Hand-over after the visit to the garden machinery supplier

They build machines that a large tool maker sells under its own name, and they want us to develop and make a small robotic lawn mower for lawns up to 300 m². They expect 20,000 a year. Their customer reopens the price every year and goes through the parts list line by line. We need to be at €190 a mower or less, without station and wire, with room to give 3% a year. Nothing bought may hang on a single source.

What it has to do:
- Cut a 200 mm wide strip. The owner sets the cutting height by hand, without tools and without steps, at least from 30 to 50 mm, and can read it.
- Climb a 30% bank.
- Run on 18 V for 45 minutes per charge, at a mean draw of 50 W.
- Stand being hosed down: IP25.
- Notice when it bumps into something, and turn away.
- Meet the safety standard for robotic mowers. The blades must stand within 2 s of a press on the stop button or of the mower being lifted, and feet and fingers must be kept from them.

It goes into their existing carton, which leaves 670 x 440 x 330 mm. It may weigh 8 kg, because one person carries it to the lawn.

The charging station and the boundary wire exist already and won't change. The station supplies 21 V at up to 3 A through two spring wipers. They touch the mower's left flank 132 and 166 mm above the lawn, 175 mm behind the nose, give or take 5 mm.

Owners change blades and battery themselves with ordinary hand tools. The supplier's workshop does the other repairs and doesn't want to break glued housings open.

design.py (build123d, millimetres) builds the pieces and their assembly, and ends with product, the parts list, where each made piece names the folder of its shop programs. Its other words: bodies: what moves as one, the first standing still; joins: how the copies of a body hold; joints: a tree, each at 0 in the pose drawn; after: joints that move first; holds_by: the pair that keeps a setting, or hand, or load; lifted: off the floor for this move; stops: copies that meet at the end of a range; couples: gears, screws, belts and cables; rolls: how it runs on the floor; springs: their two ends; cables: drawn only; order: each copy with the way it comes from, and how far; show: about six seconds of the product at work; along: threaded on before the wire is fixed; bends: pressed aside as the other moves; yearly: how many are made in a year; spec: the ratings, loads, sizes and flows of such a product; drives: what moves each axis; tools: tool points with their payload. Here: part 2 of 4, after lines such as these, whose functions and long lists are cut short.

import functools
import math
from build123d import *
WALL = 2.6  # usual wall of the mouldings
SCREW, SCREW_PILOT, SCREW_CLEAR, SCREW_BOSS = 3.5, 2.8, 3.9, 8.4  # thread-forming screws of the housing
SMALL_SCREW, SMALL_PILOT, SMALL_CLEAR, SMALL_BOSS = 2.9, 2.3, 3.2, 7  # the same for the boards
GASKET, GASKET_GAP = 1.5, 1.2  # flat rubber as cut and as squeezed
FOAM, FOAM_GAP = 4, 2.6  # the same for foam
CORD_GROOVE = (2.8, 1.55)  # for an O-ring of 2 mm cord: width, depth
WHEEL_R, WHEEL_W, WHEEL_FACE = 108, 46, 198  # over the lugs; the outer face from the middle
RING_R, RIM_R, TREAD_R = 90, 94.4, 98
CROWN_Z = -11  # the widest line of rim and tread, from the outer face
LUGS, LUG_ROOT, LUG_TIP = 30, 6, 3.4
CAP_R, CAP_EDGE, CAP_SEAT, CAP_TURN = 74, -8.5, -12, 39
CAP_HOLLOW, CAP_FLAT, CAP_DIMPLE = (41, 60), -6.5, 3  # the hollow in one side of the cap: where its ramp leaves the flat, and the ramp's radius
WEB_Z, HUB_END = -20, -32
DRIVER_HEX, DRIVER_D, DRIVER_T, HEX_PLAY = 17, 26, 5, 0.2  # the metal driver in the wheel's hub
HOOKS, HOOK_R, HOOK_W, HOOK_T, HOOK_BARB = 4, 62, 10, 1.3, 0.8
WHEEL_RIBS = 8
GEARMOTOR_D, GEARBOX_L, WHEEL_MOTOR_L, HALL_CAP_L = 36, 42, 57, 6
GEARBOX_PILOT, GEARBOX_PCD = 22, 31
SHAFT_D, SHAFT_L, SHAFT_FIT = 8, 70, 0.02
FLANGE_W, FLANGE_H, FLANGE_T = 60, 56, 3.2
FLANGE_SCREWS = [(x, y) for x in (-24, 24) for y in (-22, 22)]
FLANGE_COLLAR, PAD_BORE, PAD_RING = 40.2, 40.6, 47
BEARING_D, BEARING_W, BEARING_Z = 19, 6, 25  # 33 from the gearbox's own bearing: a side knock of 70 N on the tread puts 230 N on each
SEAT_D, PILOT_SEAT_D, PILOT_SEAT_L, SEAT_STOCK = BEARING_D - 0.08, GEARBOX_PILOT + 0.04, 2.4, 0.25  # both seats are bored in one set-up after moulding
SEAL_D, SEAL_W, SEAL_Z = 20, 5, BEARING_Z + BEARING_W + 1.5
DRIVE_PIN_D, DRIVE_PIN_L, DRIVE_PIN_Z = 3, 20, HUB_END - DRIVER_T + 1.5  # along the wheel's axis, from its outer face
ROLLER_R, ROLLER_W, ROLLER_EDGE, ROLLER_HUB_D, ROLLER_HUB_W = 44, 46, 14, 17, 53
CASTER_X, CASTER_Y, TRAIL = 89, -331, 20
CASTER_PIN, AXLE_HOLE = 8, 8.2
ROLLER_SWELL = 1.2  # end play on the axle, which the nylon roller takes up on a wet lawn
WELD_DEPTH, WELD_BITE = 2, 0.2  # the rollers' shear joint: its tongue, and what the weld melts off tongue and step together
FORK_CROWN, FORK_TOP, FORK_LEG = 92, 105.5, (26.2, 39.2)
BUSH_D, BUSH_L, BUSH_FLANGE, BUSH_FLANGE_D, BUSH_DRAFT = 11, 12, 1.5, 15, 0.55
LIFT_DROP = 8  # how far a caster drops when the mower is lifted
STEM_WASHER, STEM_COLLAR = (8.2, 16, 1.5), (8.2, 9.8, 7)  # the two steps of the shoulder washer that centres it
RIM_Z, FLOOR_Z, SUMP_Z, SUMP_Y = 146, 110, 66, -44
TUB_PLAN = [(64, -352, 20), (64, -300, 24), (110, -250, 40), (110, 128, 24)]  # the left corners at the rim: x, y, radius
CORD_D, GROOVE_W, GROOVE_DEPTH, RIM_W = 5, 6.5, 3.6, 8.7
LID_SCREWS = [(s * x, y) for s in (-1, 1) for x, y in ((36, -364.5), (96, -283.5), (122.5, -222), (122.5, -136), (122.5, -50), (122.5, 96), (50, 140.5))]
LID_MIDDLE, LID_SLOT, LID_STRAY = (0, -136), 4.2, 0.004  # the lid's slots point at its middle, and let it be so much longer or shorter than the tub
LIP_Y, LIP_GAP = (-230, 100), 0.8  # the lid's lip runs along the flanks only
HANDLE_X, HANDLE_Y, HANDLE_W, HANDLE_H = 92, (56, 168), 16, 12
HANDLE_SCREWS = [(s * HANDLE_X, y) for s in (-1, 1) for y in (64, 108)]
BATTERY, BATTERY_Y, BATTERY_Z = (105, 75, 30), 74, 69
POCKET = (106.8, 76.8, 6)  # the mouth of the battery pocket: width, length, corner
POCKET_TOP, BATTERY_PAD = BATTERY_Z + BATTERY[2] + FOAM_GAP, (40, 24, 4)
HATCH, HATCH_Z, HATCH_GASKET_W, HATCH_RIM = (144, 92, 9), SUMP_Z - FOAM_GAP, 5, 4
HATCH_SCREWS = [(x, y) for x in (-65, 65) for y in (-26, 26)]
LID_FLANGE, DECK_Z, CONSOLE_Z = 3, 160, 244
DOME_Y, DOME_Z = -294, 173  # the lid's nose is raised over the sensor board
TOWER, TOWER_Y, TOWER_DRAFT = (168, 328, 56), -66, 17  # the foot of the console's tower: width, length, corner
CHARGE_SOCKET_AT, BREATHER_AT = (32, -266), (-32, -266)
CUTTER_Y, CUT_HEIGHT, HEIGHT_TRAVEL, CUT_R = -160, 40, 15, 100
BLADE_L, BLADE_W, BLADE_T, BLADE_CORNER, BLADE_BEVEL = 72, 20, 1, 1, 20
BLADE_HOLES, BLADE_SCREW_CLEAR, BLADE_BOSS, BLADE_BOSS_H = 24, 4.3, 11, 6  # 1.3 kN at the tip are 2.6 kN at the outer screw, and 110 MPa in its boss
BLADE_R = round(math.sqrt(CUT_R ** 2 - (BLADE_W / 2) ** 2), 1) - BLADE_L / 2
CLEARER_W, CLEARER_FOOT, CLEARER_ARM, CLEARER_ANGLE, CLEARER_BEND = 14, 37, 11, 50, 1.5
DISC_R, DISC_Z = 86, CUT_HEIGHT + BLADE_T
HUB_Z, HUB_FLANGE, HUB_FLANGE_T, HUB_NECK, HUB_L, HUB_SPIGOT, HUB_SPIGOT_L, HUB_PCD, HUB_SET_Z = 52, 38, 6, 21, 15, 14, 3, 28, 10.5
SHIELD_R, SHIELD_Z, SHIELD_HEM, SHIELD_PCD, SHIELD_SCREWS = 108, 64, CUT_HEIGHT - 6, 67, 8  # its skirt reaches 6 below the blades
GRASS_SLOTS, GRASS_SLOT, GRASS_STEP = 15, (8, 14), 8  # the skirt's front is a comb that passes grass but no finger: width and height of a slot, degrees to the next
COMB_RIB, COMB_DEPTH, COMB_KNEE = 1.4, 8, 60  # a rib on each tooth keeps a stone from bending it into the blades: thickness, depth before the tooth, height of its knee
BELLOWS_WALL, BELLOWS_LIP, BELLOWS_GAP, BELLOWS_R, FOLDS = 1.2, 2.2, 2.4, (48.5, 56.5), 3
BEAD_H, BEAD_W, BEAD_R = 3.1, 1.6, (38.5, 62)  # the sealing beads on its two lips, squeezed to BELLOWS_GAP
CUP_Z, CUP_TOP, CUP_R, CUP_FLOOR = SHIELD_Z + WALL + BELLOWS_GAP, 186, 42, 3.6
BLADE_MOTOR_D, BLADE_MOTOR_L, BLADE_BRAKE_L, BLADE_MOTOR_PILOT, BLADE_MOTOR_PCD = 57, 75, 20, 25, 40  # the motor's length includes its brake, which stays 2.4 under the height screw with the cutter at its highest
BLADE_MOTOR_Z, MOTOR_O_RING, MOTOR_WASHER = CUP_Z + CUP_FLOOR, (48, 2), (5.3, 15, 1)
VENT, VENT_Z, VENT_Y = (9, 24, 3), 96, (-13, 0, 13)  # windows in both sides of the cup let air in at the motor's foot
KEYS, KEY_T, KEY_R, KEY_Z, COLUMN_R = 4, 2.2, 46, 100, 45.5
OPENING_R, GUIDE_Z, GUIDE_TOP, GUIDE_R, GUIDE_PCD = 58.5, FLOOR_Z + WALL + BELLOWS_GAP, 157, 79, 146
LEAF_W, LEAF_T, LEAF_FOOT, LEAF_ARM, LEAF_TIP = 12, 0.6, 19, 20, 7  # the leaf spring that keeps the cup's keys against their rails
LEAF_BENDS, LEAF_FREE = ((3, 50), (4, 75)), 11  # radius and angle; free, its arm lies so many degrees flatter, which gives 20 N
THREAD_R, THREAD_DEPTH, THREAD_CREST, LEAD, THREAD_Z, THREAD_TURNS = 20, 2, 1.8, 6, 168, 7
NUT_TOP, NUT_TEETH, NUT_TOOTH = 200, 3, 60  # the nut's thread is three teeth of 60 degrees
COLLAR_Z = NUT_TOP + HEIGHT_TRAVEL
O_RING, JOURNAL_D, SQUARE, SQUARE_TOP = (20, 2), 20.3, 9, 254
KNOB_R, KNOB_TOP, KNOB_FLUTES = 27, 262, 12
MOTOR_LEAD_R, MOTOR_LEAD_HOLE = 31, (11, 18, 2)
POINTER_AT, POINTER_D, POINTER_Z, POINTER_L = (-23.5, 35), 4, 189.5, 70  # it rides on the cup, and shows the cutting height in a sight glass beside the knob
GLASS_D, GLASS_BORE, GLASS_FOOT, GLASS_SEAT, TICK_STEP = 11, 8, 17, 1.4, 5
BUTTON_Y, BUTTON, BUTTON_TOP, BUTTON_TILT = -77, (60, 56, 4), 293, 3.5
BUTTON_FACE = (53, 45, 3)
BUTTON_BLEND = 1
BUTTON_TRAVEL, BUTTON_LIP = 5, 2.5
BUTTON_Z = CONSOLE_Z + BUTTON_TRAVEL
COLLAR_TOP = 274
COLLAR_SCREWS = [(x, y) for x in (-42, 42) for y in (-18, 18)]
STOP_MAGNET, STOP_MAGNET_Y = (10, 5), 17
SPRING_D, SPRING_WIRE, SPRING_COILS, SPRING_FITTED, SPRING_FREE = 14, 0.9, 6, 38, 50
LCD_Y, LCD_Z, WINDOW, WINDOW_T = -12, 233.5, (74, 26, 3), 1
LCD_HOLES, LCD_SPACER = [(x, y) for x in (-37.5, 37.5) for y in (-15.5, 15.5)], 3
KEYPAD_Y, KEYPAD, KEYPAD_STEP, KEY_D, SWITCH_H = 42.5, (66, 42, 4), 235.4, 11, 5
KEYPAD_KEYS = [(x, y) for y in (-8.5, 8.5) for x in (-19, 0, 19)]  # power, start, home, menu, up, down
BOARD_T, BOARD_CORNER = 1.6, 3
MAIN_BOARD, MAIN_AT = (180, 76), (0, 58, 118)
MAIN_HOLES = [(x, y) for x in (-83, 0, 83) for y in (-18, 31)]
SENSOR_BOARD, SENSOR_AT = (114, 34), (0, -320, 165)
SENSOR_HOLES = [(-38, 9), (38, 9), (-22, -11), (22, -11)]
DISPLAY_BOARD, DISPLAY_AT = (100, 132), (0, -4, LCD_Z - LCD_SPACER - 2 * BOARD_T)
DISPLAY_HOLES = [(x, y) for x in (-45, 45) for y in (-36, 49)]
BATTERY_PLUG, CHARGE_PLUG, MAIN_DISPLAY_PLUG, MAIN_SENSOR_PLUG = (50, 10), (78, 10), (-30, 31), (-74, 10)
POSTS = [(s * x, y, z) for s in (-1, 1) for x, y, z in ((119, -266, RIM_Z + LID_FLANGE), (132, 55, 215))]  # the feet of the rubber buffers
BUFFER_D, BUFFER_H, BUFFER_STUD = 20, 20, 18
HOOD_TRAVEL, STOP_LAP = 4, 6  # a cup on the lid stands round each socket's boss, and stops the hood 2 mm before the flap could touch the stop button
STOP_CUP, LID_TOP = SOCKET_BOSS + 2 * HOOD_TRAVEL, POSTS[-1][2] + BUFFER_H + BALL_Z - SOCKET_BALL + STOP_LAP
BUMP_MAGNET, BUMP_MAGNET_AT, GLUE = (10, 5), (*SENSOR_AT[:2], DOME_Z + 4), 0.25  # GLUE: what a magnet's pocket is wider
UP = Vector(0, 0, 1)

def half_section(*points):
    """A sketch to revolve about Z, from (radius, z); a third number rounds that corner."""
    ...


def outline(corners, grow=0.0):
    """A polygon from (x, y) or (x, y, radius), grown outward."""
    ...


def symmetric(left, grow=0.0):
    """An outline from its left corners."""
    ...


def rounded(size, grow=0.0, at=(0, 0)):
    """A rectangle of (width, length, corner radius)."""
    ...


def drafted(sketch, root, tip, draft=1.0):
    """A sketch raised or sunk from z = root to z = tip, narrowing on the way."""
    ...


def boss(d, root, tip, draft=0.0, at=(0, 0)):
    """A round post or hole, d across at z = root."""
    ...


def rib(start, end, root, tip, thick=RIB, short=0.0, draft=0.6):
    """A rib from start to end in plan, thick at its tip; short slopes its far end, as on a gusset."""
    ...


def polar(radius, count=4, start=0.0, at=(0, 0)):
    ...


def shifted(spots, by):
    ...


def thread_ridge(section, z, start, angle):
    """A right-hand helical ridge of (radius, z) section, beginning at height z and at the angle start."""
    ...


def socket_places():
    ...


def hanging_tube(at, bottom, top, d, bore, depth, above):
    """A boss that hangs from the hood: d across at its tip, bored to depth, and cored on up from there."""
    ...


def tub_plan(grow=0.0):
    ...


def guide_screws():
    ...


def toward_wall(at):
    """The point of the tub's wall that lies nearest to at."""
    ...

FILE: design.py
@functools.cache
def lid_body(inset):
    """The lid as one solid, moved in by inset: a low deck, a dome over the sensors, and a tower that carries the console."""
    nose = [TUB_PLAN[0], (TUB_PLAN[0][0], DOME_Y, 10)]
    with BuildPart() as body:
        add(drafted(rounded(TOWER, -inset * 1.05, (0, TOWER_Y)), DECK_Z - 3, CONSOLE_Z - inset, TOWER_DRAFT))
        fillet(body.edges().group_by(Axis.Z)[-1], 4.5 - inset)
        add(drafted(rounded((KEYPAD[0] + 8, 80, 5), inset, (0, KEYPAD_Y - KEYPAD[1] / 2 + 37)), CONSOLE_Z + 1, KEYPAD_STEP - inset, 3), mode=Mode.SUBTRACT)
        for plan, top in ((TUB_PLAN, DECK_Z), (nose, DOME_Z)):
            deck = drafted(symmetric(plan, -WALL + 0.3 - inset), RIM_Z - 6 * bool(inset), top - inset, 2)
            add(deck.fillet(4.5 - inset, deck.edges().group_by(Axis.Z)[-1]))
    return body.part


def pedestal_hollow(post, grow=0.0):
    """The room under a rear buffer."""
    return boss(STOP_CUP + 3.6 + 2 * grow, RIM_Z, post[2] - LID_FLANGE + grow, 1, post[:2])


def make_lid():
    top, under, cutter, button = RIM_Z + LID_FLANGE, CONSOLE_Z - WALL, (0, CUTTER_Y), (0, BUTTON_Y)
    with BuildPart() as lid:
        add(lid_body(0))
        add(drafted(tub_plan(RIM_W), RIM_Z, top, 2))
        add(drafted(rounded((2 * (TUB_PLAN[-1][0] - WALL - LIP_GAP), LIP_Y[1] - LIP_Y[0], 1), 0, (0, sum(LIP_Y) / 2)), RIM_Z, RIM_Z - 4, 3))  # the lip that finds the tub
        add([boss(SCREW_BOSS + 3.6, RIM_Z, top, 2, at) for at in LID_SCREWS])
        # a cup round each of the hood's buffers, braced to the deck or the tower, with a drain
        for (x, y, z), (_, _, socket) in zip(POSTS, socket_places()):
            at, root, mouth = Vector(x, y), Vector(toward_wall((x, y))), socket + STOP_LAP
            way = (root - at).normalized()
            add(Pos(x, y) * Rot(0, 0, 90) * boss(STOP_CUP + 4.4, mouth, RIM_Z, -1))
            if z > top:
                add(rib(at, (math.copysign(TOWER[0] / 4, x), y), top - 1, z - LID_FLANGE))
                add(pedestal_hollow((x, y, z)), mode=Mode.SUBTRACT)
            else:
                side = UP.cross(way) * (BUFFER_D / 2)
                add(rib(root, at, RIM_Z, top, STOP_CUP + 4.8, draft=2))
                add([rib(at + side * k + way * 6, at + side * k + way * 48, top - 1, mouth - 4, short=37) for k in (-1, 1)])
            add(boss(STOP_CUP, mouth, z, 0.6, (x, y)) + boss(2, z + 1, z - LID_FLANGE - 1, 0, tuple(at - way * (BUFFER_D / 2 + 1))), mode=Mode.SUBTRACT)
        add(lid_body(WALL), mode=Mode.SUBTRACT)
        # bearing of the height screw, with the seat of its O-ring and the ticks of the scale: one a millimetre
        add(boss(JOURNAL_D + 8, under + 1, under - 2.4, 1, cutter) + boss(JOURNAL_D + 5.4, under, COLLAR_Z + 3.3, 0.6, cutter))
        add([rib(p, q, under + 1, COLLAR_Z + 8, 1.4, short=20) for p, q in zip(polar(JOURNAL_D / 2 + 1, 4, 45, cutter), polar(34, 4, 45, cutter))])
        add(boss(JOURNAL_D + 0.75, COLLAR_Z, CONSOLE_Z, 0.55, cutter) + boss(JOURNAL_D + 2 * CORD_GROOVE[1], CONSOLE_Z, CONSOLE_Z - CORD_GROOVE[0], 0, cutter), mode=Mode.SUBTRACT)
        add([rib(p, q, CONSOLE_Z + 1, CONSOLE_Z - 0.5, 1.2) for p, q in zip(polar(KNOB_R + 3, LEAD, 90, cutter), polar(KNOB_R + 9, LEAD, 90, cutter))], mode=Mode.SUBTRACT)
        # seat of the sight glass, with a funnel that finds the pointer
        glass = shifted([POINTER_AT], cutter)[0]
        add(boss(GLASS_FOOT + 4, under + 1, under - 2, 1, glass))
        add(boss(GLASS_FOOT + GLUE, CONSOLE_Z, CONSOLE_Z - GLASS_SEAT, 0, glass) + boss(GLASS_BORE, CONSOLE_Z, under, 0, glass) + boss(GLASS_BORE + 4, under - 2, under, 45, glass), mode=Mode.SUBTRACT)
        # stop button: the spring's spigot and the collar's bosses
        add(boss(SPRING_D - 2.4, CONSOLE_Z - 1, LID_TOP, 1, button))
        add(boss(SPRING_D - 7.2, under - 1, LID_TOP - 2.4, 1, button), mode=Mode.SUBTRACT)
        add([boss(SCREW_BOSS - 1, under + 1, CONSOLE_Z - 13, 1, at) for at in shifted(COLLAR_SCREWS, button)])
        add([boss(SCREW_PILOT, CONSOLE_Z, CONSOLE_Z - 11.2, 0, at) for at in shifted(COLLAR_SCREWS, button)], mode=Mode.SUBTRACT)
        # display window, keys, board
        add(drafted(rounded(WINDOW, 0.2, (0, LCD_Y)), CONSOLE_Z, CONSOLE_Z - WINDOW_T, 0) + drafted(rounded(WINDOW, -2.9, (0, LCD_Y)), CONSOLE_Z, under - 1, 0), mode=Mode.SUBTRACT)
        add([boss(KEY_D + 0.5, KEYPAD_STEP + 1, KEYPAD_STEP - 4, 0, at) for at in shifted(KEYPAD_KEYS, (0, KEYPAD_Y))], mode=Mode.SUBTRACT)
        add([boss(SMALL_BOSS - 0.4, under + 1, DISPLAY_AT[2] + BOARD_T, 1, at) - boss(SMALL_PILOT, under - 0.5, DISPLAY_AT[2], 0, at) for at in shifted(DISPLAY_HOLES, DISPLAY_AT)])
        with BuildSketch(Plane.XY.offset(RIM_Z)):
            for at in LID_SCREWS:
                reach = Vector(at) - Vector(LID_MIDDLE)
                with Locations(at):
                    SlotCenterToCenter(2 * LID_STRAY * reach.length, LID_SLOT, rotation=math.degrees(math.atan2(reach.Y, reach.X)))
        extrude(amount=LID_FLANGE, mode=Mode.SUBTRACT)
        add([boss(6.6, z - 4, z + 1, 0, (x, y)) for x, y, z in POSTS], mode=Mode.SUBTRACT)
        add([boss(d, DECK_Z - 4, DECK_Z + 1, 0, at) for d, at in ((16.2, CHARGE_SOCKET_AT), (12.2, BREATHER_AT))], mode=Mode.SUBTRACT)
    return lid.part


def handle_body(inset):
    """The handle as one solid, moved in by inset."""
    (front, back), low, inner, outer = HANDLE_Y, SUMP_Z - HANDLE_H, HANDLE_X - HANDLE_W / 2, HANDLE_X + HANDLE_W / 2
    left = [(inner, back - HANDLE_W, 6), (inner, front, 6), (outer, front, 6), (outer, back, 6 + HANDLE_W)]
    with BuildPart() as body:
        loft([Plane.XY.offset(z) * symmetric(left, -inset - (z - low) * math.tan(math.radians(1.5))) for z in (low, SUMP_Z - inset)], ruled=True)
        fillet(body.edges().group_by(Axis.Z)[-1], 3.4 - inset)
    return body.part


def make_handle():
    """A channel, open downward, under the tail: the mower is carried by its chassis, and at the end far from the blades."""
    back, low, half = HANDLE_Y[1], SUMP_Z - HANDLE_H, HANDLE_W / 2 - 1.5
    with BuildPart() as handle:
        add(handle_body(0))
        add(handle_body(WALL), mode=Mode.SUBTRACT)
        add([rib((x, back - HANDLE_W + 1.5), (x, back - 1.5), SUMP_Z - 2, low + 1) for x in (-60, -20, 20, 60)])
        add([rib((s * HANDLE_X - half, y), (s * HANDLE_X + half, y), SUMP_Z - 2, low + 1) for s in (-1, 1) for y in (86, 130)])
        add([boss(SCREW_CLEAR, SUMP_Z, low, 0, at) for at in HANDLE_SCREWS], mode=Mode.SUBTRACT)
    return handle.part


def make_battery_hatch():
    """Its inner face lies on z = 0."""
    seat = BATTERY_Z - HATCH_Z
    with BuildPart() as hatch:
        add(drafted(rounded(HATCH), 0, -WALL - HATCH_RIM, 0.6))
        add(drafted(rounded(HATCH, -2), -WALL - HATCH_RIM, -WALL, 1), mode=Mode.SUBTRACT)
        add(drafted(rounded(POCKET, -0.4), 0, seat, 1) - drafted(rounded(POCKET, -2.4), seat, 0, 1))
        add([rib((x, -POCKET[1] / 2 + 1), (x, POCKET[1] / 2 - 1), 0, seat) for x in (-27, 0, 27)])
        add([boss(SCREW_BOSS, 0, FOAM_GAP, 1, at) for at in HATCH_SCREWS])
        with Locations(*HATCH_SCREWS):
            Hole(SCREW_CLEAR / 2)
    return hatch.part


def make_hatch_gasket():
    with BuildPart() as gasket:
        extrude(rounded(POCKET, HATCH_GASKET_W) - rounded(POCKET), FOAM)
    return gasket.part


def make_battery_pad():
    """Presses the pack onto the hatch with 50 N."""
    with BuildPart() as pad:
        extrude(rounded(BATTERY_PAD), FOAM)
    return pad.part


# ================================================================ wheel drive
def make_drive_flange(stock=0.0):
    """Holds the gearbox on z = 0 and carries the wheel's bearing and seal. stock: what the mould leaves in the two seats.."""
    plate, end = (FLANGE_W, FLANGE_H, 6), SEAL_Z + SEAL_W
    with BuildPart() as flange:
        add(drafted(rounded(plate), 0, FLANGE_T + 3, 1))
        add(drafted(rounded(plate, -2), FLANGE_T + 3, FLANGE_T, 1), mode=Mode.SUBTRACT)
        revolve(half_section((GEARMOTOR_D / 2 + 0.4, -5), (FLANGE_COLLAR / 2 - 0.6, -5), (FLANGE_COLLAR / 2 - 0.1, -4.4), (FLANGE_COLLAR / 2, 0), (GEARMOTOR_D / 2 + 0.15, 0)), Axis.Z)
        revolve(half_section((0, 1), (12.6, 1), (12.25, end), (0, end)), Axis.Z)
        add([rib(p, q, FLANGE_T - 1, BEARING_Z - 1, short=15) for p, q in zip(polar(11), polar(FLANGE_H / 2 - 1))])
        pilot, seat, shoulder = PILOT_SEAT_D / 2 - stock, SEAT_D / 2 - stock, BEARING_Z + BEARING_W  # the bearing is pressed in from the gearbox's side, the seal from the wheel's
        revolve(half_section((0, 0), (PILOT_SEAT_D / 2 + 0.4, 0), (pilot, 0.4 + stock), (pilot, PILOT_SEAT_L), (BEARING_D / 2 + 0.7, PILOT_SEAT_L), (BEARING_D / 2 + 0.4, BEARING_Z - 1.2), (seat + stock / 4, BEARING_Z + 2 * stock), (seat, shoulder),
                             (8.3, shoulder), (8.3, SEAL_Z), (SEAL_D / 2 - 0.05, SEAL_Z), (SEAL_D / 2, end - 1), (SEAL_D / 2 + 0.3, end), (0, end)), Axis.Z, mode=Mode.SUBTRACT)
        with Locations(*polar(GEARBOX_PCD / 2, 4, 45)):
            Hole(1.7)
        with Locations(*FLANGE_SCREWS):
            Hole(SCREW_CLEAR / 2)
    return flange.part


def make_flange_gasket():
    with BuildPart() as gasket:
        Cylinder(PAD_RING / 2, GASKET, align=(Align.CENTER, Align.CENTER, Align.MIN))
        Hole(FLANGE_COLLAR / 2)
    return gasket.part


def wheel_room():
    """All that lies behind the middle of the wheel's wall."""
    return Solid.revolve(half_section((0, -70), (RIM_R - 1.4, -70), (RIM_R - 1.4, CROWN_Z - 0.3), (RING_R - 1.2, -2), (CAP_R + 1.7, CAP_EDGE - 0.8), (CAP_R + 1.6, CAP_SEAT - 1.3), (CAP_R - 2.3, CAP_SEAT - 1.3),
                                      (CAP_R - 2.7, WEB_Z - 1.3), (0, WEB_Z - 1.3)), 360, Axis.Z)


RIM_LINE = [(RING_R, 0), (RING_R + 0.2, -3), (RIM_R, CROWN_Z), (RIM_R - 0.4, -WHEEL_W)]  # where wheel and tread meet


@functools.cache
def make_wheel():
    """Z is the axle, pointing outward; the outer face lies on z = 0."""
    web, hub = WEB_Z - WALL, DRIVER_D / 2 - 0.6
    with BuildPart() as wheel:
        revolve(half_section((0, WEB_Z), (CAP_R - 4, WEB_Z), (CAP_R - 3.6, CAP_SEAT), (CAP_R + 0.3, CAP_SEAT), (CAP_R + 0.5, CAP_EDGE), (RING_R - 1, 0), *RIM_LINE,
                             (RIM_R - 2.4, -WHEEL_W), (RIM_R - 2.8, CROWN_Z - 0.7), (RING_R - 2.5, -4), (CAP_R + 3, CAP_EDGE - 1.6), (CAP_R + 2.8, CAP_SEAT - WALL), (CAP_R - 1, CAP_SEAT - WALL), (CAP_R - 1.4, web),
                             (hub + 0.2, web), (hub, HUB_END), (0, HUB_END)), Axis.Z)
        # ribs, which stand clear of the driver's flange, and the hexagon that it drives
        ribs = [rib(p, q, 0, -38, 1.2, draft=0.5) & wheel_room() for p, q in zip(polar(hub - 1.5, WHEEL_RIBS, 22.5), polar(RIM_R, WHEEL_RIBS, 22.5))]
        add(Compound([r - boss(DRIVER_D + 2, HUB_END, -40, -30) for r in ribs]))
        with BuildSketch(Plane.XY.offset(WEB_Z)):
            RegularPolygon((DRIVER_HEX + HEX_PLAY) / 2, 6, major_radius=False)
        extrude(amount=HUB_END - WEB_Z, mode=Mode.SUBTRACT)
        add(boss(DRIVER_HEX + 4, HUB_END, HUB_END + 2, 45), mode=Mode.SUBTRACT)
        with Locations((0, 0, WEB_Z)):  # windows for the cap's hooks
            with PolarLocations(HOOK_R - 1.9, HOOKS, CAP_TURN):
                Box(4, HOOK_W + 1, 8, mode=Mode.SUBTRACT)
        with Locations((CAP_R + 2, 0, CAP_SEAT)):  # the notch to pry the cap off
            Box(3.4, 5, 14, mode=Mode.SUBTRACT)
    return wheel.part


def make_wheel_driver():
    """In the wheel's coordinates. The nut clamps it onto the cross pin, metal on metal."""
    back, r = HUB_END - DRIVER_T, DRIVE_PIN_D / 2
    with BuildPart() as driver:
        add(boss(DRIVER_D, back, HUB_END))
        with BuildSketch(Plane.XY.offset(HUB_END)) as hexagon:
            RegularPolygon(DRIVER_HEX / 2, 6, major_radius=False)
            fillet(hexagon.vertices(), 1)
        extrude(amount=WEB_Z - HUB_END)
        add(boss(SHAFT_D + 0.1, back, WEB_Z), mode=Mode.SUBTRACT)
        with BuildSketch(Plane.YZ):  # the pin's groove has a round floor, and ends short of the rim so that the pin is captive
            with Locations((0, DRIVE_PIN_Z)):
                Circle(r)
            Polygon((-r, DRIVE_PIN_Z), (-r - 0.15, back), (r + 0.15, back), (r, DRIVE_PIN_Z), align=None)
        extrude(amount=DRIVE_PIN_L / 2 + 0.6, both=True, mode=Mode.SUBTRACT)
    return driver.part


def make_tread():
    def lug_section(z, tip, thin):
        return Plane.XY.offset(z) * outline([(RING_R + 1, thin - LUG_ROOT / 2), (tip, thin - LUG_TIP / 2), (tip, LUG_TIP / 2 - thin), (RING_R + 1, LUG_ROOT / 2 - thin)])

    with BuildPart() as lug:
        loft([lug_section(*s) for s in ((0, WHEEL_R - 8, 0.2), (-1.5, WHEEL_R - 2.6, 0.17), (-4.5, WHEEL_R - 0.3, 0.12), (CROWN_Z, WHEEL_R, 0), (3 - WHEEL_W, WHEEL_R - 0.5, 0.35), (-WHEEL_W, WHEEL_R - 3.5, 0.4))], ruled=True)
    with BuildPart() as tread:
        revolve(half_section((0, 0), (RING_R + 2, 0), (TREAD_R - 0.2, -5, 8), (TREAD_R, CROWN_Z), (TREAD_R - 0.5, -WHEEL_W, 2), (0, -WHEEL_W)), Axis.Z)
        with PolarLocations(0, LUGS):
            add(lug.part)
        revolve(half_section((0, 0), *RIM_LINE, (0, -WHEEL_W)), Axis.Z, mode=Mode.SUBTRACT)
    return tread.part


def cap_hollow(inset):
    """A ramp and a flat, cut straight across the dome: their edge is a crescent."""
    (start, radius), flat = CAP_HOLLOW, CAP_FLAT - inset
    with BuildPart() as hollow:
        with BuildSketch(Plane.YZ):
            with BuildLine():
                floor = Line((CAP_R + 1, flat), (start, flat))
                ramp = JernArc(floor @ 1, (-1, 0), radius + inset, -35)
                Polyline(ramp @ 1, (CAP_R + 1, (ramp @ 1).Y), floor @ 0)
            make_face()
        extrude(amount=CAP_R + 1, both=True)
    return hollow.part


def cap_dome(inset):
    """The hub cap as one solid, moved in by inset."""
    with BuildPart() as dome:
        with BuildSketch(Plane.XZ):
            with BuildLine():
                crest = TangentArc((0, -0.3 - inset), (CAP_R - 3.2 - inset * 0.2, CAP_EDGE + 2.2 - inset), tangent=(1, 0))
                edge = TangentArc(crest @ 1, (CAP_R - inset, CAP_EDGE - 1 - inset * 0.2), tangent=crest % 1)
                Polyline(edge @ 1, (CAP_R + 0.05 - inset, CAP_SEAT), (0, CAP_SEAT), crest @ 0)
            make_face()
        revolve(axis=Axis.Z)
        add(cap_hollow(inset), mode=Mode.SUBTRACT)
    return dome.part


def make_hub_cap():
    catch, back = WEB_Z - WALL - 0.1, HOOK_R - HOOK_T
    with BuildPart() as hook:  # its barb slopes 35 degrees, and lets go when the cap is pried
        with BuildSketch(Plane.XZ):
            Polygon((back - 0.2, -5.8), (HOOK_R + HOOK_BARB + 0.1, -6), (HOOK_R + HOOK_BARB, CAP_SEAT), (HOOK_R, CAP_SEAT - 1), (HOOK_R, catch + 0.1), (HOOK_R + HOOK_BARB, catch - 0.45), (HOOK_R + HOOK_BARB, catch - 1), (HOOK_R - 0.4, catch - 4), (back, catch - 4), align=None)
        extrude(amount=HOOK_W / 2, both=True)
    with BuildPart() as cap:
        add(cap_dome(0))
        add(cap_dome(2.2), mode=Mode.SUBTRACT)
        with PolarLocations(0, HOOKS):
            add(hook.part)
        add(cap_hollow(0), mode=Mode.SUBTRACT)
        with Locations((0, 0, CAP_DIMPLE - 0.7)):
            Sphere(CAP_DIMPLE, mode=Mode.SUBTRACT)
    return cap.part


# ================================================================ caster
def make_roller_half(bite=0.0):
    """Two are welded face to face on z = 0; a peg and a hole line them up. bite: what the mould leaves on the shear joint, which is drawn as welded."""
    side, hub, bore, peg = ROLLER_W / 2, ROLLER_HUB_W / 2, CASTER_PIN / 2 + 0.15, ROLLER_R - 13
    with BuildPart() as half:
        revolve(half_section((bore + 0.2, 0), (bore + 2.2, 0), (bore + 2.6, side - WALL), (ROLLER_R - WALL - 0.5, side - WALL, ROLLER_EDGE - WALL), (ROLLER_R - WALL, 0), (ROLLER_R, 0), (ROLLER_R - 0.5, side, ROLLER_EDGE),
                             (ROLLER_HUB_D / 2 + 0.2, side), (ROLLER_HUB_D / 2, hub), (6.6, hub), (6.5, hub - 2.5), (bore, hub - 2.5), (bore, hub - 7)), Axis.Z)
        room = Solid.revolve(half_section((bore + 1, 0), (ROLLER_R - 1.3, 0), (ROLLER_R - 1.8, side - 1.3, ROLLER_EDGE - 1.3), (bore + 1, side - 1.3)), 360, Axis.Z)
        add(Compound([rib((0, 0), at, side, WELD_DEPTH + 1.5, 1.2) & room for at in polar(ROLLER_R, 6, 30)]))
        add([boss(d, side - 1.5, 0, 0.6, (x, 0)) for d, x in ((6.4, -peg), (4, peg))])
        add(boss(3.1, 0, side - WALL, 0.6, (-peg, 0)), mode=Mode.SUBTRACT)
        add(boss(2.9, 0, -3, 2, (peg, 0)))
        # the shear joint: a tongue round one half of the rim, and a step with a trap for the flash round the other
        inner, seam = ROLLER_R - WALL, ROLLER_R - WALL / 2
        tongue = half_section((inner, 0), (seam + bite / 2, 0), (seam + bite / 2, 0.5 - WELD_DEPTH), (seam - 0.4, -WELD_DEPTH), (inner, -WELD_DEPTH))
        step = half_section((inner - 1, 0), (seam + 0.3, 0), (seam - bite / 2, 0.4), (seam - bite / 2, WELD_DEPTH + 0.5), (inner - 1, WELD_DEPTH + 0.5))
        revolve(Rot(0, 0, -89.8) * tongue, Axis.Z, 179.6)
        revolve(Rot(0, 0, 90) * step, Axis.Z, 180, mode=Mode.SUBTRACT)
    return half.part


def fork_leg(inset, top):
    """The fork's one leg as a solid, moved in by inset. It narrows downward."""
    def level(z, front):
        lean = (FORK_TOP - z) * math.tan(math.radians(0.6))
        return Plane.XY.offset(z) * outline([(x, y) for x, y in ((FORK_LEG[0] + lean, front), (FORK_LEG[1] - lean, front), (FORK_LEG[1] - lean, TRAIL + 8.2 - lean), (FORK_LEG[0] + lean, TRAIL + 8.2 - lean))], -inset)

    low = ROLLER_R + 7 if inset else ROLLER_R - 7.5
    with BuildPart() as leg:
        loft([level(top, -7), level(low, TRAIL - 10 if inset else TRAIL - 6)], ruled=True)
        if not inset:
            fillet(leg.edges().group_by(Axis.Z)[0].filter_by(Axis.X), 6.5)
    return leg.part


def make_caster_fork():
    """Z is the swivel axis, z = 0 the lawn.."""
    leg, bore = FORK_LEG[0], CASTER_PIN - 0.08
    with BuildPart() as fork:
        add(drafted(outline([(0, -7), (leg + 1.5, -7), (leg + 1.5, TRAIL + 8), (-4, 6)]), FORK_TOP, FORK_CROWN, 1))
        add(boss(CASTER_PIN + 7.6, FORK_TOP, FORK_CROWN, 1))
        add([drafted(outline(pocket), FORK_CROWN, FORK_TOP - 3, 1) for pocket in ([(7.4, -4, 1), (leg, -4, 1), (leg, 7, 1), (7.4, 1, 1)], [(6.8, 3.8, 1), (leg, 10, 1), (leg, TRAIL + 3.2, 1), (3.2, 7.4, 1)])], mode=Mode.SUBTRACT)
        add(fork_leg(0, FORK_TOP))
        add(fork_leg(WALL, FORK_TOP), mode=Mode.SUBTRACT)
        revolve(half_section((0, FORK_CROWN), (bore / 2 + 0.4, FORK_CROWN), (bore / 2 + 0.07, FORK_CROWN + 0.5), (bore / 2, FORK_TOP - 6), (bore / 2, FORK_TOP), (0, FORK_TOP)), Axis.Z, mode=Mode.SUBTRACT)
        add(Solid.make_cylinder(AXLE_HOLE / 2, 30, Plane((FORK_LEG[0] - 5, TRAIL, ROLLER_R), z_dir=(1, 0, 0))), mode=Mode.SUBTRACT)
    return fork.part


PIN_GROOVE, PIN_CLIP = (7, 0.95), (7, 14, 0.9)  # for DIN 6799 7: diameter and width, and the clip's sizes
DROP_GROOVE = RIM_Z + BUSH_FLANGE + LIFT_DROP - FORK_CROWN  # from under the head; its clip ends the caster's drop
STEM_GROOVES = (DROP_GROOVE, DROP_GROOVE + PIN_GROOVE[1] + STEM_COLLAR[2] + 0.1)  # the ring magnet lies between the two, and bears no load
AXLE_GROOVE = FORK_LEG[1] - 0.5 + ROLLER_HUB_W / 2 - 2.3 + ROLLER_SWELL  # from under the head


def stem_profile():
    r, end = CASTER_PIN / 2, STEM_GROOVES[1] + 3.2
    return [(0, -2.4), (5.6, -2.4), (6, -2), (6, 0), (r, 0), (r, end - 0.6), (r - 0.6, end), (0, end)]


def axle_profile():
    r, end = CASTER_PIN / 2, AXLE_GROOVE + 2.8
    return [(0, -2.2), (5.6, -2.2), (6, -1.8), (6, 0), (r, 0), (r, end - 0.6), (r - 0.6, end), (0, end)]


def grooved_pin(profile, *grooves):
    with BuildPart() as pin:
        revolve(half_section(*profile), Axis.Z)
        add([boss(12, z, z + PIN_GROOVE[1]) - boss(PIN_GROOVE[0], z, z + PIN_GROOVE[1]) for z in grooves], mode=Mode.SUBTRACT)
    return pin.part


def make_caster_stem():
    """Knurled where it is pressed into the fork.."""
    return grooved_pin(stem_profile(), *STEM_GROOVES)


def make_caster_axle():
    return grooved_pin(axle_profile(), AXLE_GROOVE)


def make_caster_bush():
    """Its flange lies under z = 0. It is longer than the caster drops, so fork and clip keep it in its tower.."""
    bore, r, land = CASTER_PIN / 2 + 0.15, BUSH_D / 2 + 0.04, 4.2
    with BuildPart() as bush:
        revolve(half_section((bore + 0.4, -BUSH_FLANGE), (BUSH_FLANGE_D / 2, -BUSH_FLANGE), (BUSH_FLANGE_D / 2, 0), (r, 0), (r - (BUSH_L - 0.8) * math.tan(math.radians(BUSH_DRAFT)), BUSH_L - 0.8), (r - 0.5, BUSH_L),
                             (bore, BUSH_L), (bore, BUSH_L - land), (bore + 0.09, 0.4 - BUSH_FLANGE)), Axis.Z)
    return bush.part


# ================================================================ cutter: Z is the spindle, z = 0 the lawn
def make_cup_guide():
    top, bore, rail = GUIDE_Z + WALL, KEY_R + 0.6, KEY_T / 2 + 1.45
    with BuildPart() as guide:
        revolve(half_section((bore, GUIDE_Z), (GUIDE_R, GUIDE_Z), (GUIDE_R - 0.1, top + 3), (GUIDE_R - 1.9, top + 3), (GUIDE_R - 2, top), (bore + 2.8, top), (bore + 2.4, GUIDE_TOP), (bore + 0.4, GUIDE_TOP)), Axis.Z)
        add([rib(p, q, top - 1, GUIDE_TOP - 8, 1.2, short=26) for p, q in zip(polar(bore + 1.2, 8, 22.5), polar(GUIDE_R - 1, 8, 22.5))])
        with PolarLocations(0, KEYS, 45):  # a pair of rails for each key of the cup
            add([rib((CUP_R + 0.1, s * rail), (bore + 1.6, s * rail), GUIDE_Z, GUIDE_TOP, 1.4, draft=0.52) for s in (-1, 1)])
        add(drafted(rounded((LEAF_W + 1.4, 10, 1), 0, (0, -bore - 1.4)), GUIDE_TOP, top + 3, 0.6), mode=Mode.SUBTRACT)  # the leaf spring reaches through
        with Locations(*guide_screws()):
            Hole(SCREW_CLEAR / 2, 400)
    return guide.part


LEAF_START = GUIDE_R - 2.2  # the end of its foot, from the spindle


def make_cup_spring():
    """Its foot lies on z = 0 under the guide's front screw, and its knee presses on the cup halfway up the guide."""
    with BuildPart() as leaf:
        with BuildSketch(Plane.YZ):
            with BuildLine():
                ends = []
                for z in (0, LEAF_T):
                    run = Line((-LEAF_START, z), (LEAF_FOOT - LEAF_START, z))
                    for (radius, angle), length in zip(LEAF_BENDS, (LEAF_ARM, LEAF_TIP)):
                        bend = JernArc(run @ 1, run % 1, radius + LEAF_T / 2 - z, angle)
                        run = Line(bend @ 1, bend @ 1 + (bend % 1) * length)
                    ends.append(run @ 1)
                Line(*ends)
                Line((-LEAF_START, 0), (-LEAF_START, LEAF_T))
            make_face()
        extrude(amount=LEAF_W / 2, both=True)
        add(boss(SCREW_CLEAR, 0, LEAF_T, 0, (0, -GUIDE_PCD / 2)), mode=Mode.SUBTRACT)
    return leaf.part


def cup_vents(s):
    """The three windows in one side of the cup, as the slide that forms them."""
    face = lambda y: Plane((s * (CUP_R + 1), y, VENT_Z), x_dir=(0, 1, 0), z_dir=(s, 0, 0))
    return [face(y) * drafted(rounded(VENT), 0, -12, 2) for y in VENT_Y]


def shield_screws():
    return polar(SHIELD_PCD / 2, SHIELD_SCREWS)

def make_motor_cup():
    foot, column = CUP_R - 1.5, GUIDE_TOP + HEIGHT_TRAVEL
    with BuildPart() as cup:
        revolve(half_section((0, CUP_Z), (foot, CUP_Z, 1), (CUP_R, CUP_TOP), (0, CUP_TOP)), Axis.Z)
        add([boss(SCREW_BOSS, CUP_TOP, column, 1, at) for at in polar(COLUMN_R, KEYS, 45)])  # they end the way down, on the guide
        add([rib(p, q, column + 1, KEY_Z, KEY_T, draft=0.52) for p, q in zip(polar(foot - 1, KEYS, 45), polar(KEY_R, KEYS, 45))])
        revolve(half_section((0, BLADE_MOTOR_Z), (foot - 2.4, BLADE_MOTOR_Z, 1), (CUP_R - 2.4, CUP_TOP), (0, CUP_TOP)), Axis.Z, mode=Mode.SUBTRACT)
        add([boss(SCREW_BOSS + 0.4, CUP_Z + 1, CUP_Z + 12, 1, at) for at in shield_screws()])
        add([rib(p, q, CUP_Z + 1, CUP_Z + 12, 3) for p, q in zip(shield_screws(), polar(foot - 1.2, SHIELD_SCREWS))])
        add([boss(SCREW_PILOT + 0.1, CUP_Z, CUP_Z + 10, 0.55, at) for at in shield_screws()] + cup_vents(-1) + cup_vents(1), mode=Mode.SUBTRACT)
        add([boss(SCREW_PILOT + 0.1, CUP_TOP, CUP_TOP - 12, 0.55, at) for at in polar(COLUMN_R, KEYS, 45)], mode=Mode.SUBTRACT)
        groove, floor = MOTOR_O_RING[0] - 0.2, BLADE_MOTOR_Z - CORD_GROOVE[1]  # the ring under the motor keeps out what passes its pilot and screws
        add(boss(groove + 2 * CORD_GROOVE[0], floor, BLADE_MOTOR_Z) - boss(groove, floor, BLADE_MOTOR_Z), mode=Mode.SUBTRACT)
        add([boss(5.5, CUP_Z, BLADE_MOTOR_Z, 0, at) for at in polar(BLADE_MOTOR_PCD / 2, 4, 45)] + [boss(BLADE_MOTOR_PILOT + 0.2, CUP_Z, BLADE_MOTOR_Z)], mode=Mode.SUBTRACT)
    return cup.part


FLANK = math.tan(math.radians(30))


def nut_teeth():
    """Angle at which each tooth of the nut begins, and its height there: in the groove of the height screw."""
    first = THREAD_Z + LEAD / 2 + 3 * LEAD
    return [(90 + 360 * k / NUT_TEETH, first + LEAD * k / NUT_TEETH) for k in range(NUT_TEETH)]


def make_cup_cap():
    """Closes the cup, and is the nut of the height screw."""
    top, bore, tip = CUP_TOP + WALL, THREAD_R + 0.3, THREAD_R - THREAD_DEPTH + 0.3
    half = lambda r: (LEAD - THREAD_CREST) / 2 - (THREAD_R - r) * FLANK - 0.15
    with BuildPart() as cap:
        revolve(half_section((bore + 0.1, CUP_TOP), (CUP_R - 4.6, CUP_TOP), (CUP_R - 4.5, CUP_TOP - 3), (CUP_R - 3.1, CUP_TOP - 3), (CUP_R - 2.6, CUP_TOP), (CUP_R + 1, CUP_TOP), (CUP_R + 1, top),
                             (bore + 2.4, top), (bore + 2.2, NUT_TOP), (bore + 0.15, NUT_TOP), (bore, CUP_TOP + 6)), Axis.Z)
        add([boss(SCREW_BOSS + 1, CUP_TOP, top, 2, at) for at in polar(COLUMN_R, KEYS, 45)])
        add([rib(p, q, top - 1, NUT_TOP - 2, short=16) for p, q in zip(polar(bore + 1, KEYS, 45), polar(COLUMN_R - 5, KEYS, 45))])
        add([thread_ridge([(tip, -half(tip)), (bore + 0.6, -half(bore + 0.6)), (bore + 0.6, half(bore + 0.6)), (tip, half(tip))], z, start, NUT_TOOTH) for start, z in nut_teeth()])
        add(boss(POINTER_D + 4.4, CUP_TOP, POINTER_Z + 8, 1, POINTER_AT))
        add([boss(SCREW_CLEAR, CUP_TOP, top, 0, at) for at in polar(COLUMN_R, KEYS, 45)] + [boss(POINTER_D + 0.2, POINTER_Z + 8, POINTER_Z, 0.55, POINTER_AT)], mode=Mode.SUBTRACT)
        with PolarLocations(MOTOR_LEAD_R, 4):  # for the motor's plug and its cooling air
            add(drafted(rounded(MOTOR_LEAD_HOLE), CUP_TOP - 1, top, 0), mode=Mode.SUBTRACT)
    return cap.part


def make_height_screw():
    root, r, end, shoulder = THREAD_R - THREAD_DEPTH, JOURNAL_D / 2, THREAD_Z - 3, CONSOLE_Z - 0.2
    half = lambda radius: THREAD_CREST / 2 + (THREAD_R - radius) * FLANK
    ridge = [(root - 0.4, -half(root - 0.4)), (THREAD_R, -half(THREAD_R)), (THREAD_R, half(THREAD_R)), (root - 0.4, half(root - 0.4))]
    with BuildPart() as screw:
        revolve(half_section((root - 1.9, end), (root - 0.5, end), (root, end + 0.5), (root, COLLAR_Z - 0.2), (THREAD_R + 3, COLLAR_Z + 0.2), (THREAD_R + 3, COLLAR_Z + 3), (r + 0.2, COLLAR_Z + 3),
                             (r, shoulder - 4), (r, shoulder - 0.5), (r - 0.5, shoulder), (0, shoulder), (0, shoulder - 3), (r - 2.7, shoulder - 3), (r - 2.2, COLLAR_Z), (root - 2.8, COLLAR_Z)), Axis.Z)
        for turn in range(THREAD_TURNS):
            add(thread_ridge(ridge, THREAD_Z + turn * LEAD, 90, 360))
        add(drafted(outline(polar(SQUARE / math.sqrt(2))), shoulder, SQUARE_TOP, 0.5))  # drives the screw from the knob
        add(boss(SCREW_PILOT, SQUARE_TOP, SQUARE_TOP - 11.2, 0), mode=Mode.SUBTRACT)
    return screw.part


def make_height_knob():
    under, seat = KNOB_TOP - 2.4, SQUARE_TOP + WALL
    with BuildPart() as knob:
        revolve(half_section((0, CONSOLE_Z), (KNOB_R, CONSOLE_Z), (KNOB_R - 1, KNOB_TOP, 2.5), (0, KNOB_TOP)), Axis.Z)
        add([boss(4, CONSOLE_Z, KNOB_TOP - 3, 3, at) for at in polar(KNOB_R - 0.6, KNOB_FLUTES, 90)])  # grips
        add(drafted(outline([(-3, KNOB_R - 2), (3, KNOB_R - 2), (0, KNOB_R + 5, 0.6)]), CONSOLE_Z, CONSOLE_Z + 3, 2))  # pointer
        revolve(half_section((JOURNAL_D / 2 + 3.4, CONSOLE_Z), (KNOB_R - 2.2, CONSOLE_Z), (KNOB_R - 3.1, under), (JOURNAL_D / 2 + 3.6, under)), Axis.Z, mode=Mode.SUBTRACT)
        revolve(half_section((7.9, CONSOLE_Z), (JOURNAL_D / 2 + 0.3, CONSOLE_Z), (JOURNAL_D / 2 + 0.1, under), (8.1, under)), Axis.Z, mode=Mode.SUBTRACT)  # the ring outside it holds the O-ring down
        add(drafted(outline(polar((SQUARE + 0.1) / math.sqrt(2))), CONSOLE_Z, SQUARE_TOP, 0.5), mode=Mode.SUBTRACT)
        add(boss(9.4, KNOB_TOP, seat, 1) + boss(SCREW_CLEAR, seat, SQUARE_TOP), mode=Mode.SUBTRACT)
    return knob.part


def make_height_pointer():
    with BuildPart() as pointer:
        Cylinder(POINTER_D / 2, POINTER_L, align=(Align.CENTER, Align.CENTER, Align.MIN))
    return pointer.part


GLASS_Z = CONSOLE_Z - GLASS_SEAT


def make_sight_glass():
    """Its foot lies on z = 0, glued into the lid. The pointer's tip passes a tick at each 5 mm, from 25 to 55."""
    middle = POINTER_Z + POINTER_L - GLASS_Z
    top = middle + HEIGHT_TRAVEL + 0.6
    with BuildPart() as glass:
        revolve(half_section((GLASS_BORE / 2, 0), (GLASS_FOOT / 2, 0), (GLASS_FOOT / 2, 1.1), (GLASS_D / 2, 1.3), (GLASS_D / 2, top + 1, 0.8), (0, top + 1.3), (0, top), (GLASS_BORE / 2 - 0.35, top)), Axis.Z)
        for z in range(-HEIGHT_TRAVEL, HEIGHT_TRAVEL + 1, TICK_STEP):
            revolve(half_section((GLASS_D / 2 - 0.3, middle + z), (GLASS_D / 2 + 0.1, middle + z - 0.4), (GLASS_D / 2 + 0.1, middle + z + 0.4)), Axis.Z, mode=Mode.SUBTRACT)
    return glass.part


def bellows_line():
    """The middle of the bellows' wall, (radius, z), from the cup up to the tub."""
    low, high = SHIELD_Z + WALL + BELLOWS_LIP + 1.5, FLOOR_Z + WALL - 2
    return [(BELLOWS_R[k % 2], low + (high - low) * k / (2 * FOLDS + 1)) for k in range(2 * FOLDS + 2)]


def make_bellows():
    line, foot, head, side = bellows_line(), SHIELD_Z + WALL, FLOOR_Z + WALL, BELLOWS_WALL * 0.8
    fold = lambda s: [(r + s * side + (-0.7 if k % 2 else 0.7) * abs(step), z + step / 2) for k, (r, z) in enumerate(line) for step in ((-1, 1) if (k % 2 == 1) == (s > 0) and 0 < k < len(line) - 1 else (0,))]  # the crests are flat
    with BuildPart() as bellows:
        revolve(half_section((28, foot), (line[0][0] + side, foot), *fold(1), (line[-1][0] + side, head), (OPENING_R + 7, head), (OPENING_R + 7, head + BELLOWS_LIP), (line[-1][0] - side, head + BELLOWS_LIP),
                             *fold(-1)[::-1], (line[0][0] - side, foot + BELLOWS_LIP), (28, foot + BELLOWS_LIP)), Axis.Z)
        for r, z in zip(BEAD_R, (foot, head)):
            revolve(half_section((r - BEAD_W / 2, z + BELLOWS_LIP), (r + BEAD_W / 2, z + BELLOWS_LIP), (r + 0.3, z + BEAD_H), (r - 0.3, z + BEAD_H)), Axis.Z)
        add([boss(7.4, foot, foot + BELLOWS_LIP, 0, at) for at in shield_screws()], mode=Mode.SUBTRACT)
    return bellows.part


def grass_slots():
    width, height = GRASS_SLOT
    slot = drafted(rounded((12, width, 1), 0, (SHIELD_R - 2, 0)), SHIELD_HEM, SHIELD_HEM + height, 2)
    return [Rot(0, 0, GRASS_STEP * (k - GRASS_SLOTS // 2) - 90) * slot for k in range(GRASS_SLOTS)]


SHIELD_LINE = [(91, SHIELD_Z + WALL, 8), (SHIELD_R - 1, 53, 8), (SHIELD_R, SHIELD_HEM)]


def comb_ribs(ring, top):
    """A rib up each tooth of the comb, over the shoulder and back to the ring."""
    front, crest = SHIELD_R + COMB_DEPTH, top + 4.5
    side = half_section((ring, top - 1), (90.5, top - 1.3), (SHIELD_R - 2.2, 52.4), (SHIELD_R - 1.2, SHIELD_HEM), (front, SHIELD_HEM), (front - 0.5, COMB_KNEE), (94, crest), (ring, top + 4))
    one = rib((0, 0), (front + 1, 0), SHIELD_HEM, crest, COMB_RIB) & extrude(side, COMB_RIB, both=True, mode=Mode.PRIVATE)
    return [Rot(0, 0, GRASS_STEP * (k - GRASS_SLOTS / 2) - 90) * one for k in range(GRASS_SLOTS + 1)]


def make_blade_shield():
    top, eye, low, bead, ring = SHIELD_Z + WALL, 26.5, 57, BEAD_R[0], BELLOWS_R[1] + 4
    with BuildPart() as shield:
        revolve(half_section((eye, top), *SHIELD_LINE, (SHIELD_R - 2.4, SHIELD_HEM), (SHIELD_R - 3.5, 51.7, 5.4), (90, SHIELD_Z, 5.4), (eye + 2.2, SHIELD_Z), (eye + 1.9, low), (eye + 0.2, low)), Axis.Z)
        add([rib(p, q, top - 1, top + 4, short=20) for p, q in zip(polar(ring, 12, -15)[:8], polar(88, 12, -15))])
        add(comb_ribs(ring, top))
        revolve(half_section((BELLOWS_R[1] + 3, top - 1), (BELLOWS_R[1] + 5, top - 1), (BELLOWS_R[1] + 4.8, top + 4.5), (BELLOWS_R[1] + 3.2, top + 4.5)), Axis.Z)
        # a ring backs the bellows' bead from screw to screw, and ribs tie it to the eye
        revolve(half_section((bead - 0.9, top - 1), (bead + 1.1, top - 1), (bead + 0.9, low), (bead - 0.7, low)), Axis.Z)
        add([rib(p, q, top - 1, low) for p, q in zip(polar(eye + 1, SHIELD_SCREWS, 180 / SHIELD_SCREWS), polar(bead, SHIELD_SCREWS, 180 / SHIELD_SCREWS))])
        add([boss(7, top, CUP_Z, 1, at) for at in shield_screws()])
        add([boss(SCREW_CLEAR, SHIELD_Z, CUP_Z, 0, at) for at in shield_screws()] + grass_slots(), mode=Mode.SUBTRACT)
    return shield.part


HUB_CHAMFER = 0.5


def make_disc_hub():
    """The face that takes the disc lies on z = 0; the bore fits the motor's 8 mm shaft."""
    c, bore = HUB_CHAMFER, SHAFT_D / 2
    with BuildPart() as hub:
        revolve(half_section((bore, -HUB_SPIGOT_L), (HUB_SPIGOT / 2 - c, -HUB_SPIGOT_L), (HUB_SPIGOT / 2, c - HUB_SPIGOT_L), (HUB_SPIGOT / 2, 0), (HUB_FLANGE / 2 - c, 0), (HUB_FLANGE / 2, c), (HUB_FLANGE / 2, HUB_FLANGE_T - c),
                             (HUB_FLANGE / 2 - c, HUB_FLANGE_T), (HUB_NECK / 2, HUB_FLANGE_T), (HUB_NECK / 2, HUB_L - c), (HUB_NECK / 2 - c, HUB_L), (bore + c, HUB_L), (bore, HUB_L - c)), Axis.Z)
        add([boss(4, 0, HUB_FLANGE_T, 0, at) for at in polar(HUB_PCD / 2, 4, 45)], mode=Mode.SUBTRACT)  # M4
        add(Solid.make_cylinder(2, HUB_NECK, Plane((0, 0, HUB_SET_Z), z_dir=(1, 0, 0))), mode=Mode.SUBTRACT)  # M4, for the set screw
    return hub.part


def blade_screws():
    return [(s * (BLADE_R + k * BLADE_HOLES / 2), 0) for s in (-1, 1) for k in (-1, 1)]


def make_cutting_disc():
    top, under = DISC_Z + WALL, HUB_Z - WALL
    with BuildPart() as disc:
        revolve(half_section((HUB_SPIGOT / 2 + 0.1, under), (24, under), (44, DISC_Z, 6), (DISC_R, DISC_Z), (DISC_R - 0.2, top), (44.6, top, 3.4), (24.7, HUB_Z), (24.5, SHIELD_Z - 2), (22.9, SHIELD_Z - 2), (22.7, HUB_Z), (HUB_SPIGOT / 2 + 0.1, HUB_Z)), Axis.Z)
        room = Solid.revolve(half_section((24, HUB_Z - 1), (44.3, DISC_Z + 1.3), (DISC_R - 4, DISC_Z + 1.3), (DISC_R - 4, top + 0.8), (24, HUB_Z + 2)), 360, Axis.Z)
        add(Compound([rib((0, 0), at, DISC_Z, SHIELD_Z) & room for at in polar(DISC_R, 6, 30)]))
        add([boss(BLADE_BOSS, DISC_Z + 1, DISC_Z + BLADE_BOSS_H, 1, at) for at in blade_screws()])
        add([rib((s * (BLADE_R - BLADE_HOLES / 2), 0), (s * (BLADE_R + BLADE_HOLES / 2), 0), DISC_Z + 1, DISC_Z + BLADE_BOSS_H, 2) for s in (-1, 1)])
        with Locations(*polar(HUB_PCD / 2, 4, 45), *blade_screws()):
            Hole(BLADE_SCREW_CLEAR / 2, 400)
    return disc.part


def make_blade():
    """Both long edges cut, and it is turned end for end when they are blunt."""
    flat = BLADE_W / 2 - BLADE_T / math.tan(math.radians(BLADE_BEVEL))
    with BuildPart() as blade:
        with BuildSketch(Plane.YZ):
            Polygon((-BLADE_W / 2, 0), (BLADE_W / 2, 0), (flat, BLADE_T), (-flat, BLADE_T), align=None)
        extrude(amount=BLADE_L / 2, both=True)
        extrude(rounded((BLADE_L, BLADE_W, BLADE_CORNER)), BLADE_T, mode=Mode.INTERSECT)
        with GridLocations(BLADE_HOLES, 0, 2, 1):
            Hole(BLADE_SCREW_CLEAR / 2)
    return blade.part


def make_clearing_blade():
    """Stands on the disc and sweeps the inside of the shield."""
    heel = CLEARER_FOOT / 2
    with BuildPart() as blade:
        with BuildSketch(Plane.XZ):
            with BuildLine():
                ends = []
                for z in (0, BLADE_T):
                    foot = Line((-heel, z), (heel, z))
                    bend = JernArc(foot @ 1, (1, 0), CLEARER_BEND + BLADE_T - z, CLEARER_ANGLE)
                    ends.append(PolarLine(bend @ 1, CLEARER_ARM, CLEARER_ANGLE) @ 1)
                Line(*ends)
                Line((-heel, 0), (-heel, BLADE_T))
            make_face()
        extrude(amount=CLEARER_W / 2, both=True)
        with GridLocations(BLADE_HOLES, 0, 2, 1):
            Hole(BLADE_SCREW_CLEAR / 2)
    return blade.part


# ================================================================ console
def button_level(z, grow):
    """The button's outline at height z: its skirt has half a degree of draft."""
    return Plane.XY.offset(z) * rounded(BUTTON, grow + (BUTTON_TOP - z) * math.tan(math.radians(0.55)))


def button_body(inset):
    slant = lambda z, size: Plane((0, 0, z), x_dir=(1, 0, 0), z_dir=(0, -math.sin(math.radians(BUTTON_TILT)), math.cos(math.radians(BUTTON_TILT)))) * rounded(size, -inset)
    with BuildPart() as body:
        loft([button_level(BUTTON_Z, -inset), slant(BUTTON_TOP - 6.5 - inset / 3, BUTTON), slant(BUTTON_TOP - inset, (BUTTON_FACE[0] + inset, BUTTON_FACE[1] + inset * 1.4, BUTTON_FACE[2]))], ruled=True)
        if not inset:
            fillet([e for e in body.edges() if e.bounding_box().min.Z > BUTTON_TOP - 12 and e.bounding_box().size.Z < 4], BUTTON_BLEND)
    return body.part


def make_stop_button():
    seat = CONSOLE_Z + SPRING_FITTED
    with BuildPart() as inside:  # the spring's cup and the magnet's stem
        add(hanging_tube((0, 0), seat - 8, BUTTON_TOP, SPRING_D + 3.6, SPRING_D + 1.4, 1, SPRING_D + 0.8))
        add([rib(p, q, BUTTON_TOP, seat, 1.2) for p, q in zip(polar(SPRING_D / 2 + 1), polar(SPRING_D / 2 - 3))])
        add(hanging_tube((0, STOP_MAGNET_Y), BUTTON_Z + 0.5, BUTTON_TOP, STOP_MAGNET[0] + 2.6, STOP_MAGNET[0] + GLUE, STOP_MAGNET[1], STOP_MAGNET[0] - 0.8))
    with BuildPart() as button:
        add(button_body(0))
        add(drafted(rounded(BUTTON, BUTTON_LIP), BUTTON_Z, BUTTON_Z + BUTTON_LIP))  # the lip under the collar
        add(button_body(2.2), mode=Mode.SUBTRACT)
        add(inside.part & button_body(1.1))
    return button.part


def make_button_collar():
    """Guides the button and ends its way up.."""
    step = BUTTON_Z + BUTTON_LIP
    with BuildPart() as collar:
        add(drafted(rounded(BUTTON, BUTTON_LIP + 2.8), CONSOLE_Z, step + 2.4))
        loft([button_level(step, 2.5), button_level(COLLAR_TOP, 2.4)], ruled=True)
        add([drafted(rounded((14, 11, 4), 0, (x - math.copysign(1.5, x), y)), CONSOLE_Z, CONSOLE_Z + WALL) for x, y in COLLAR_SCREWS])
        add(drafted(rounded(BUTTON, BUTTON_LIP + 0.5), CONSOLE_Z, step), mode=Mode.SUBTRACT)
        loft([button_level(step, 0.25), button_level(COLLAR_TOP, 0.25)], ruled=True, mode=Mode.SUBTRACT)
        with Locations((0, 0, CONSOLE_Z)):
            Box(8, 80, 3, mode=Mode.SUBTRACT)  # drains
        add([boss(SCREW_CLEAR, CONSOLE_Z, step, 0, at) for at in COLLAR_SCREWS], mode=Mode.SUBTRACT)
    return collar.part


def make_stop_spring():
    with BuildPart() as spring:
        Cylinder(SPRING_D / 2, SPRING_FITTED, align=(Align.CENTER, Align.CENTER, Align.MIN))
        Hole(SPRING_D / 2 - SPRING_WIRE)
    return spring.part


def make_keypad():
    """A rubber mat, glued under the lid."""
    mat = KEYPAD_STEP - WALL - DISPLAY_AT[2] - BOARD_T
    with BuildPart() as keypad:
        add(drafted(rounded(KEYPAD), 0, mat))
        with Locations(*KEYPAD_KEYS):
            add(Solid.revolve(half_section((0, mat), (KEY_D / 2, mat), (KEY_D / 2 - 0.2, mat + 5, 1), (0, mat + 5)), 360, Axis.Z))
            add(Solid.revolve(half_section((0, 0), (7.8, 0), (7.7, mat - 0.8), (4.6, mat - 0.8), (4.4, SWITCH_H + 0.25), (0, SWITCH_H + 0.25)), 360, Axis.Z), mode=Mode.SUBTRACT)
    return keypad.part


def make_display_window():
    with BuildPart() as window:
        extrude(rounded(WINDOW), WINDOW_T)
    return window.part


def bare_board(size, holes):
    with BuildPart() as board:
        extrude(rounded((*size, BOARD_CORNER)), BOARD_T)
        with Locations(*holes):
            Hole(SMALL_CLEAR / 2)
    return board.part


def make_main_board():
    """Fuse, power latch, converters, charge switch, processor, tilt sensor, stop latch and three motor bridges with their brakes.."""
    with BuildPart() as board:
        add(bare_board(MAIN_BOARD, MAIN_HOLES))
        for at, pins in ((BATTERY_PLUG, 3), (CHARGE_PLUG, 2)):  # for the pins of the JST VH headers
            with Locations(at):
                with GridLocations(3.96, 0, pins, 1):
                    Hole(0.85)
    return board.part


def make_sensor_board():
    """Two loop coils with their amplifier, and Hall sensors for lift and bump.."""
    return bare_board(SENSOR_BOARD, SENSOR_HOLES)


def make_display_board():
    """Keys, display port and the two Hall sensors of the stop button.."""
    with BuildPart() as board:
        add(bare_board(DISPLAY_BOARD, DISPLAY_HOLES))
        with Locations(*shifted(LCD_HOLES, (0, LCD_Y - DISPLAY_AT[1]))):
            Hole(1.1)
    return board.part


# ================================================================ bought parts
def make_tapping_screw(d, length):
    with BuildPart() as screw:
        revolve(half_section((0, -length), (0.1 * d, -length), (d / 2, 0.8 * d - length), (d / 2, 0), (0.95 * d, 0), (0.95 * d, 0.48 * d), (0.64 * d, 0.83 * d), (0, 0.83 * d)), Axis.Z)
        with Locations((0, 0, 0.83 * d)):
            with PolarLocations(0, 2, angular_range=180):
                Box(d, d / 5, d, mode=Mode.SUBTRACT)
    return screw.part


def make_machine_screw(d, length, head_d, head_h):
    with BuildPart() as screw:
        revolve(half_section((0, -length), (0.38 * d, -length), (d / 2, 0.12 * d - length), (d / 2, 0), (head_d / 2, 0), (head_d / 2, 0.15 * head_h), (0.45 * head_d, 0.45 * head_h), (0.22 * head_d, head_h), (0, head_h)), Axis.Z)
        with BuildSketch(Plane.XY.offset(head_h)):
            RegularPolygon(0.3 * d, 6, major_radius=False)
        extrude(amount=-0.6 * head_h, mode=Mode.SUBTRACT)
    return screw.part


def make_nut(d, flats, height, insert=0.0):
    with BuildPart() as nut:
        with BuildSketch():
            RegularPolygon(flats / 2, 6, major_radius=False)
        extrude(amount=height)
        if insert:
            add(boss(0.94 * flats, height, height + insert, 18))
        Hole(d / 2, 20)
    return nut.part


def make_ring(bore, outside, height):
    with BuildPart() as ring:
        Cylinder(outside / 2, height, align=(Align.CENTER, Align.CENTER, Align.MIN))
        if bore:
            Hole(bore / 2)
    return ring.part


def make_shoulder_washer():
    with BuildPart() as washer:
        add([make_ring(*STEM_WASHER), make_ring(*STEM_COLLAR)])
    return washer.part


def make_e_clip(groove, outside, thickness):
    with BuildPart() as clip:
        add(make_ring(groove, outside, thickness))
        with Locations((outside / 2, 0)):
            Box(outside, 0.82 * groove, 4, mode=Mode.SUBTRACT)
    return clip.part


def make_set_screw():
    with BuildPart() as screw:
        revolve(half_section((0, -6), (1.5, -6), (2, -5.5), (2, 0), (1, 0), (1, -2), (0, -2)), Axis.Z)
    return screw.part


def make_o_ring(bore, cord):
    with BuildPart() as ring:
        Torus((bore + cord) / 2, cord / 2)
    return ring.part
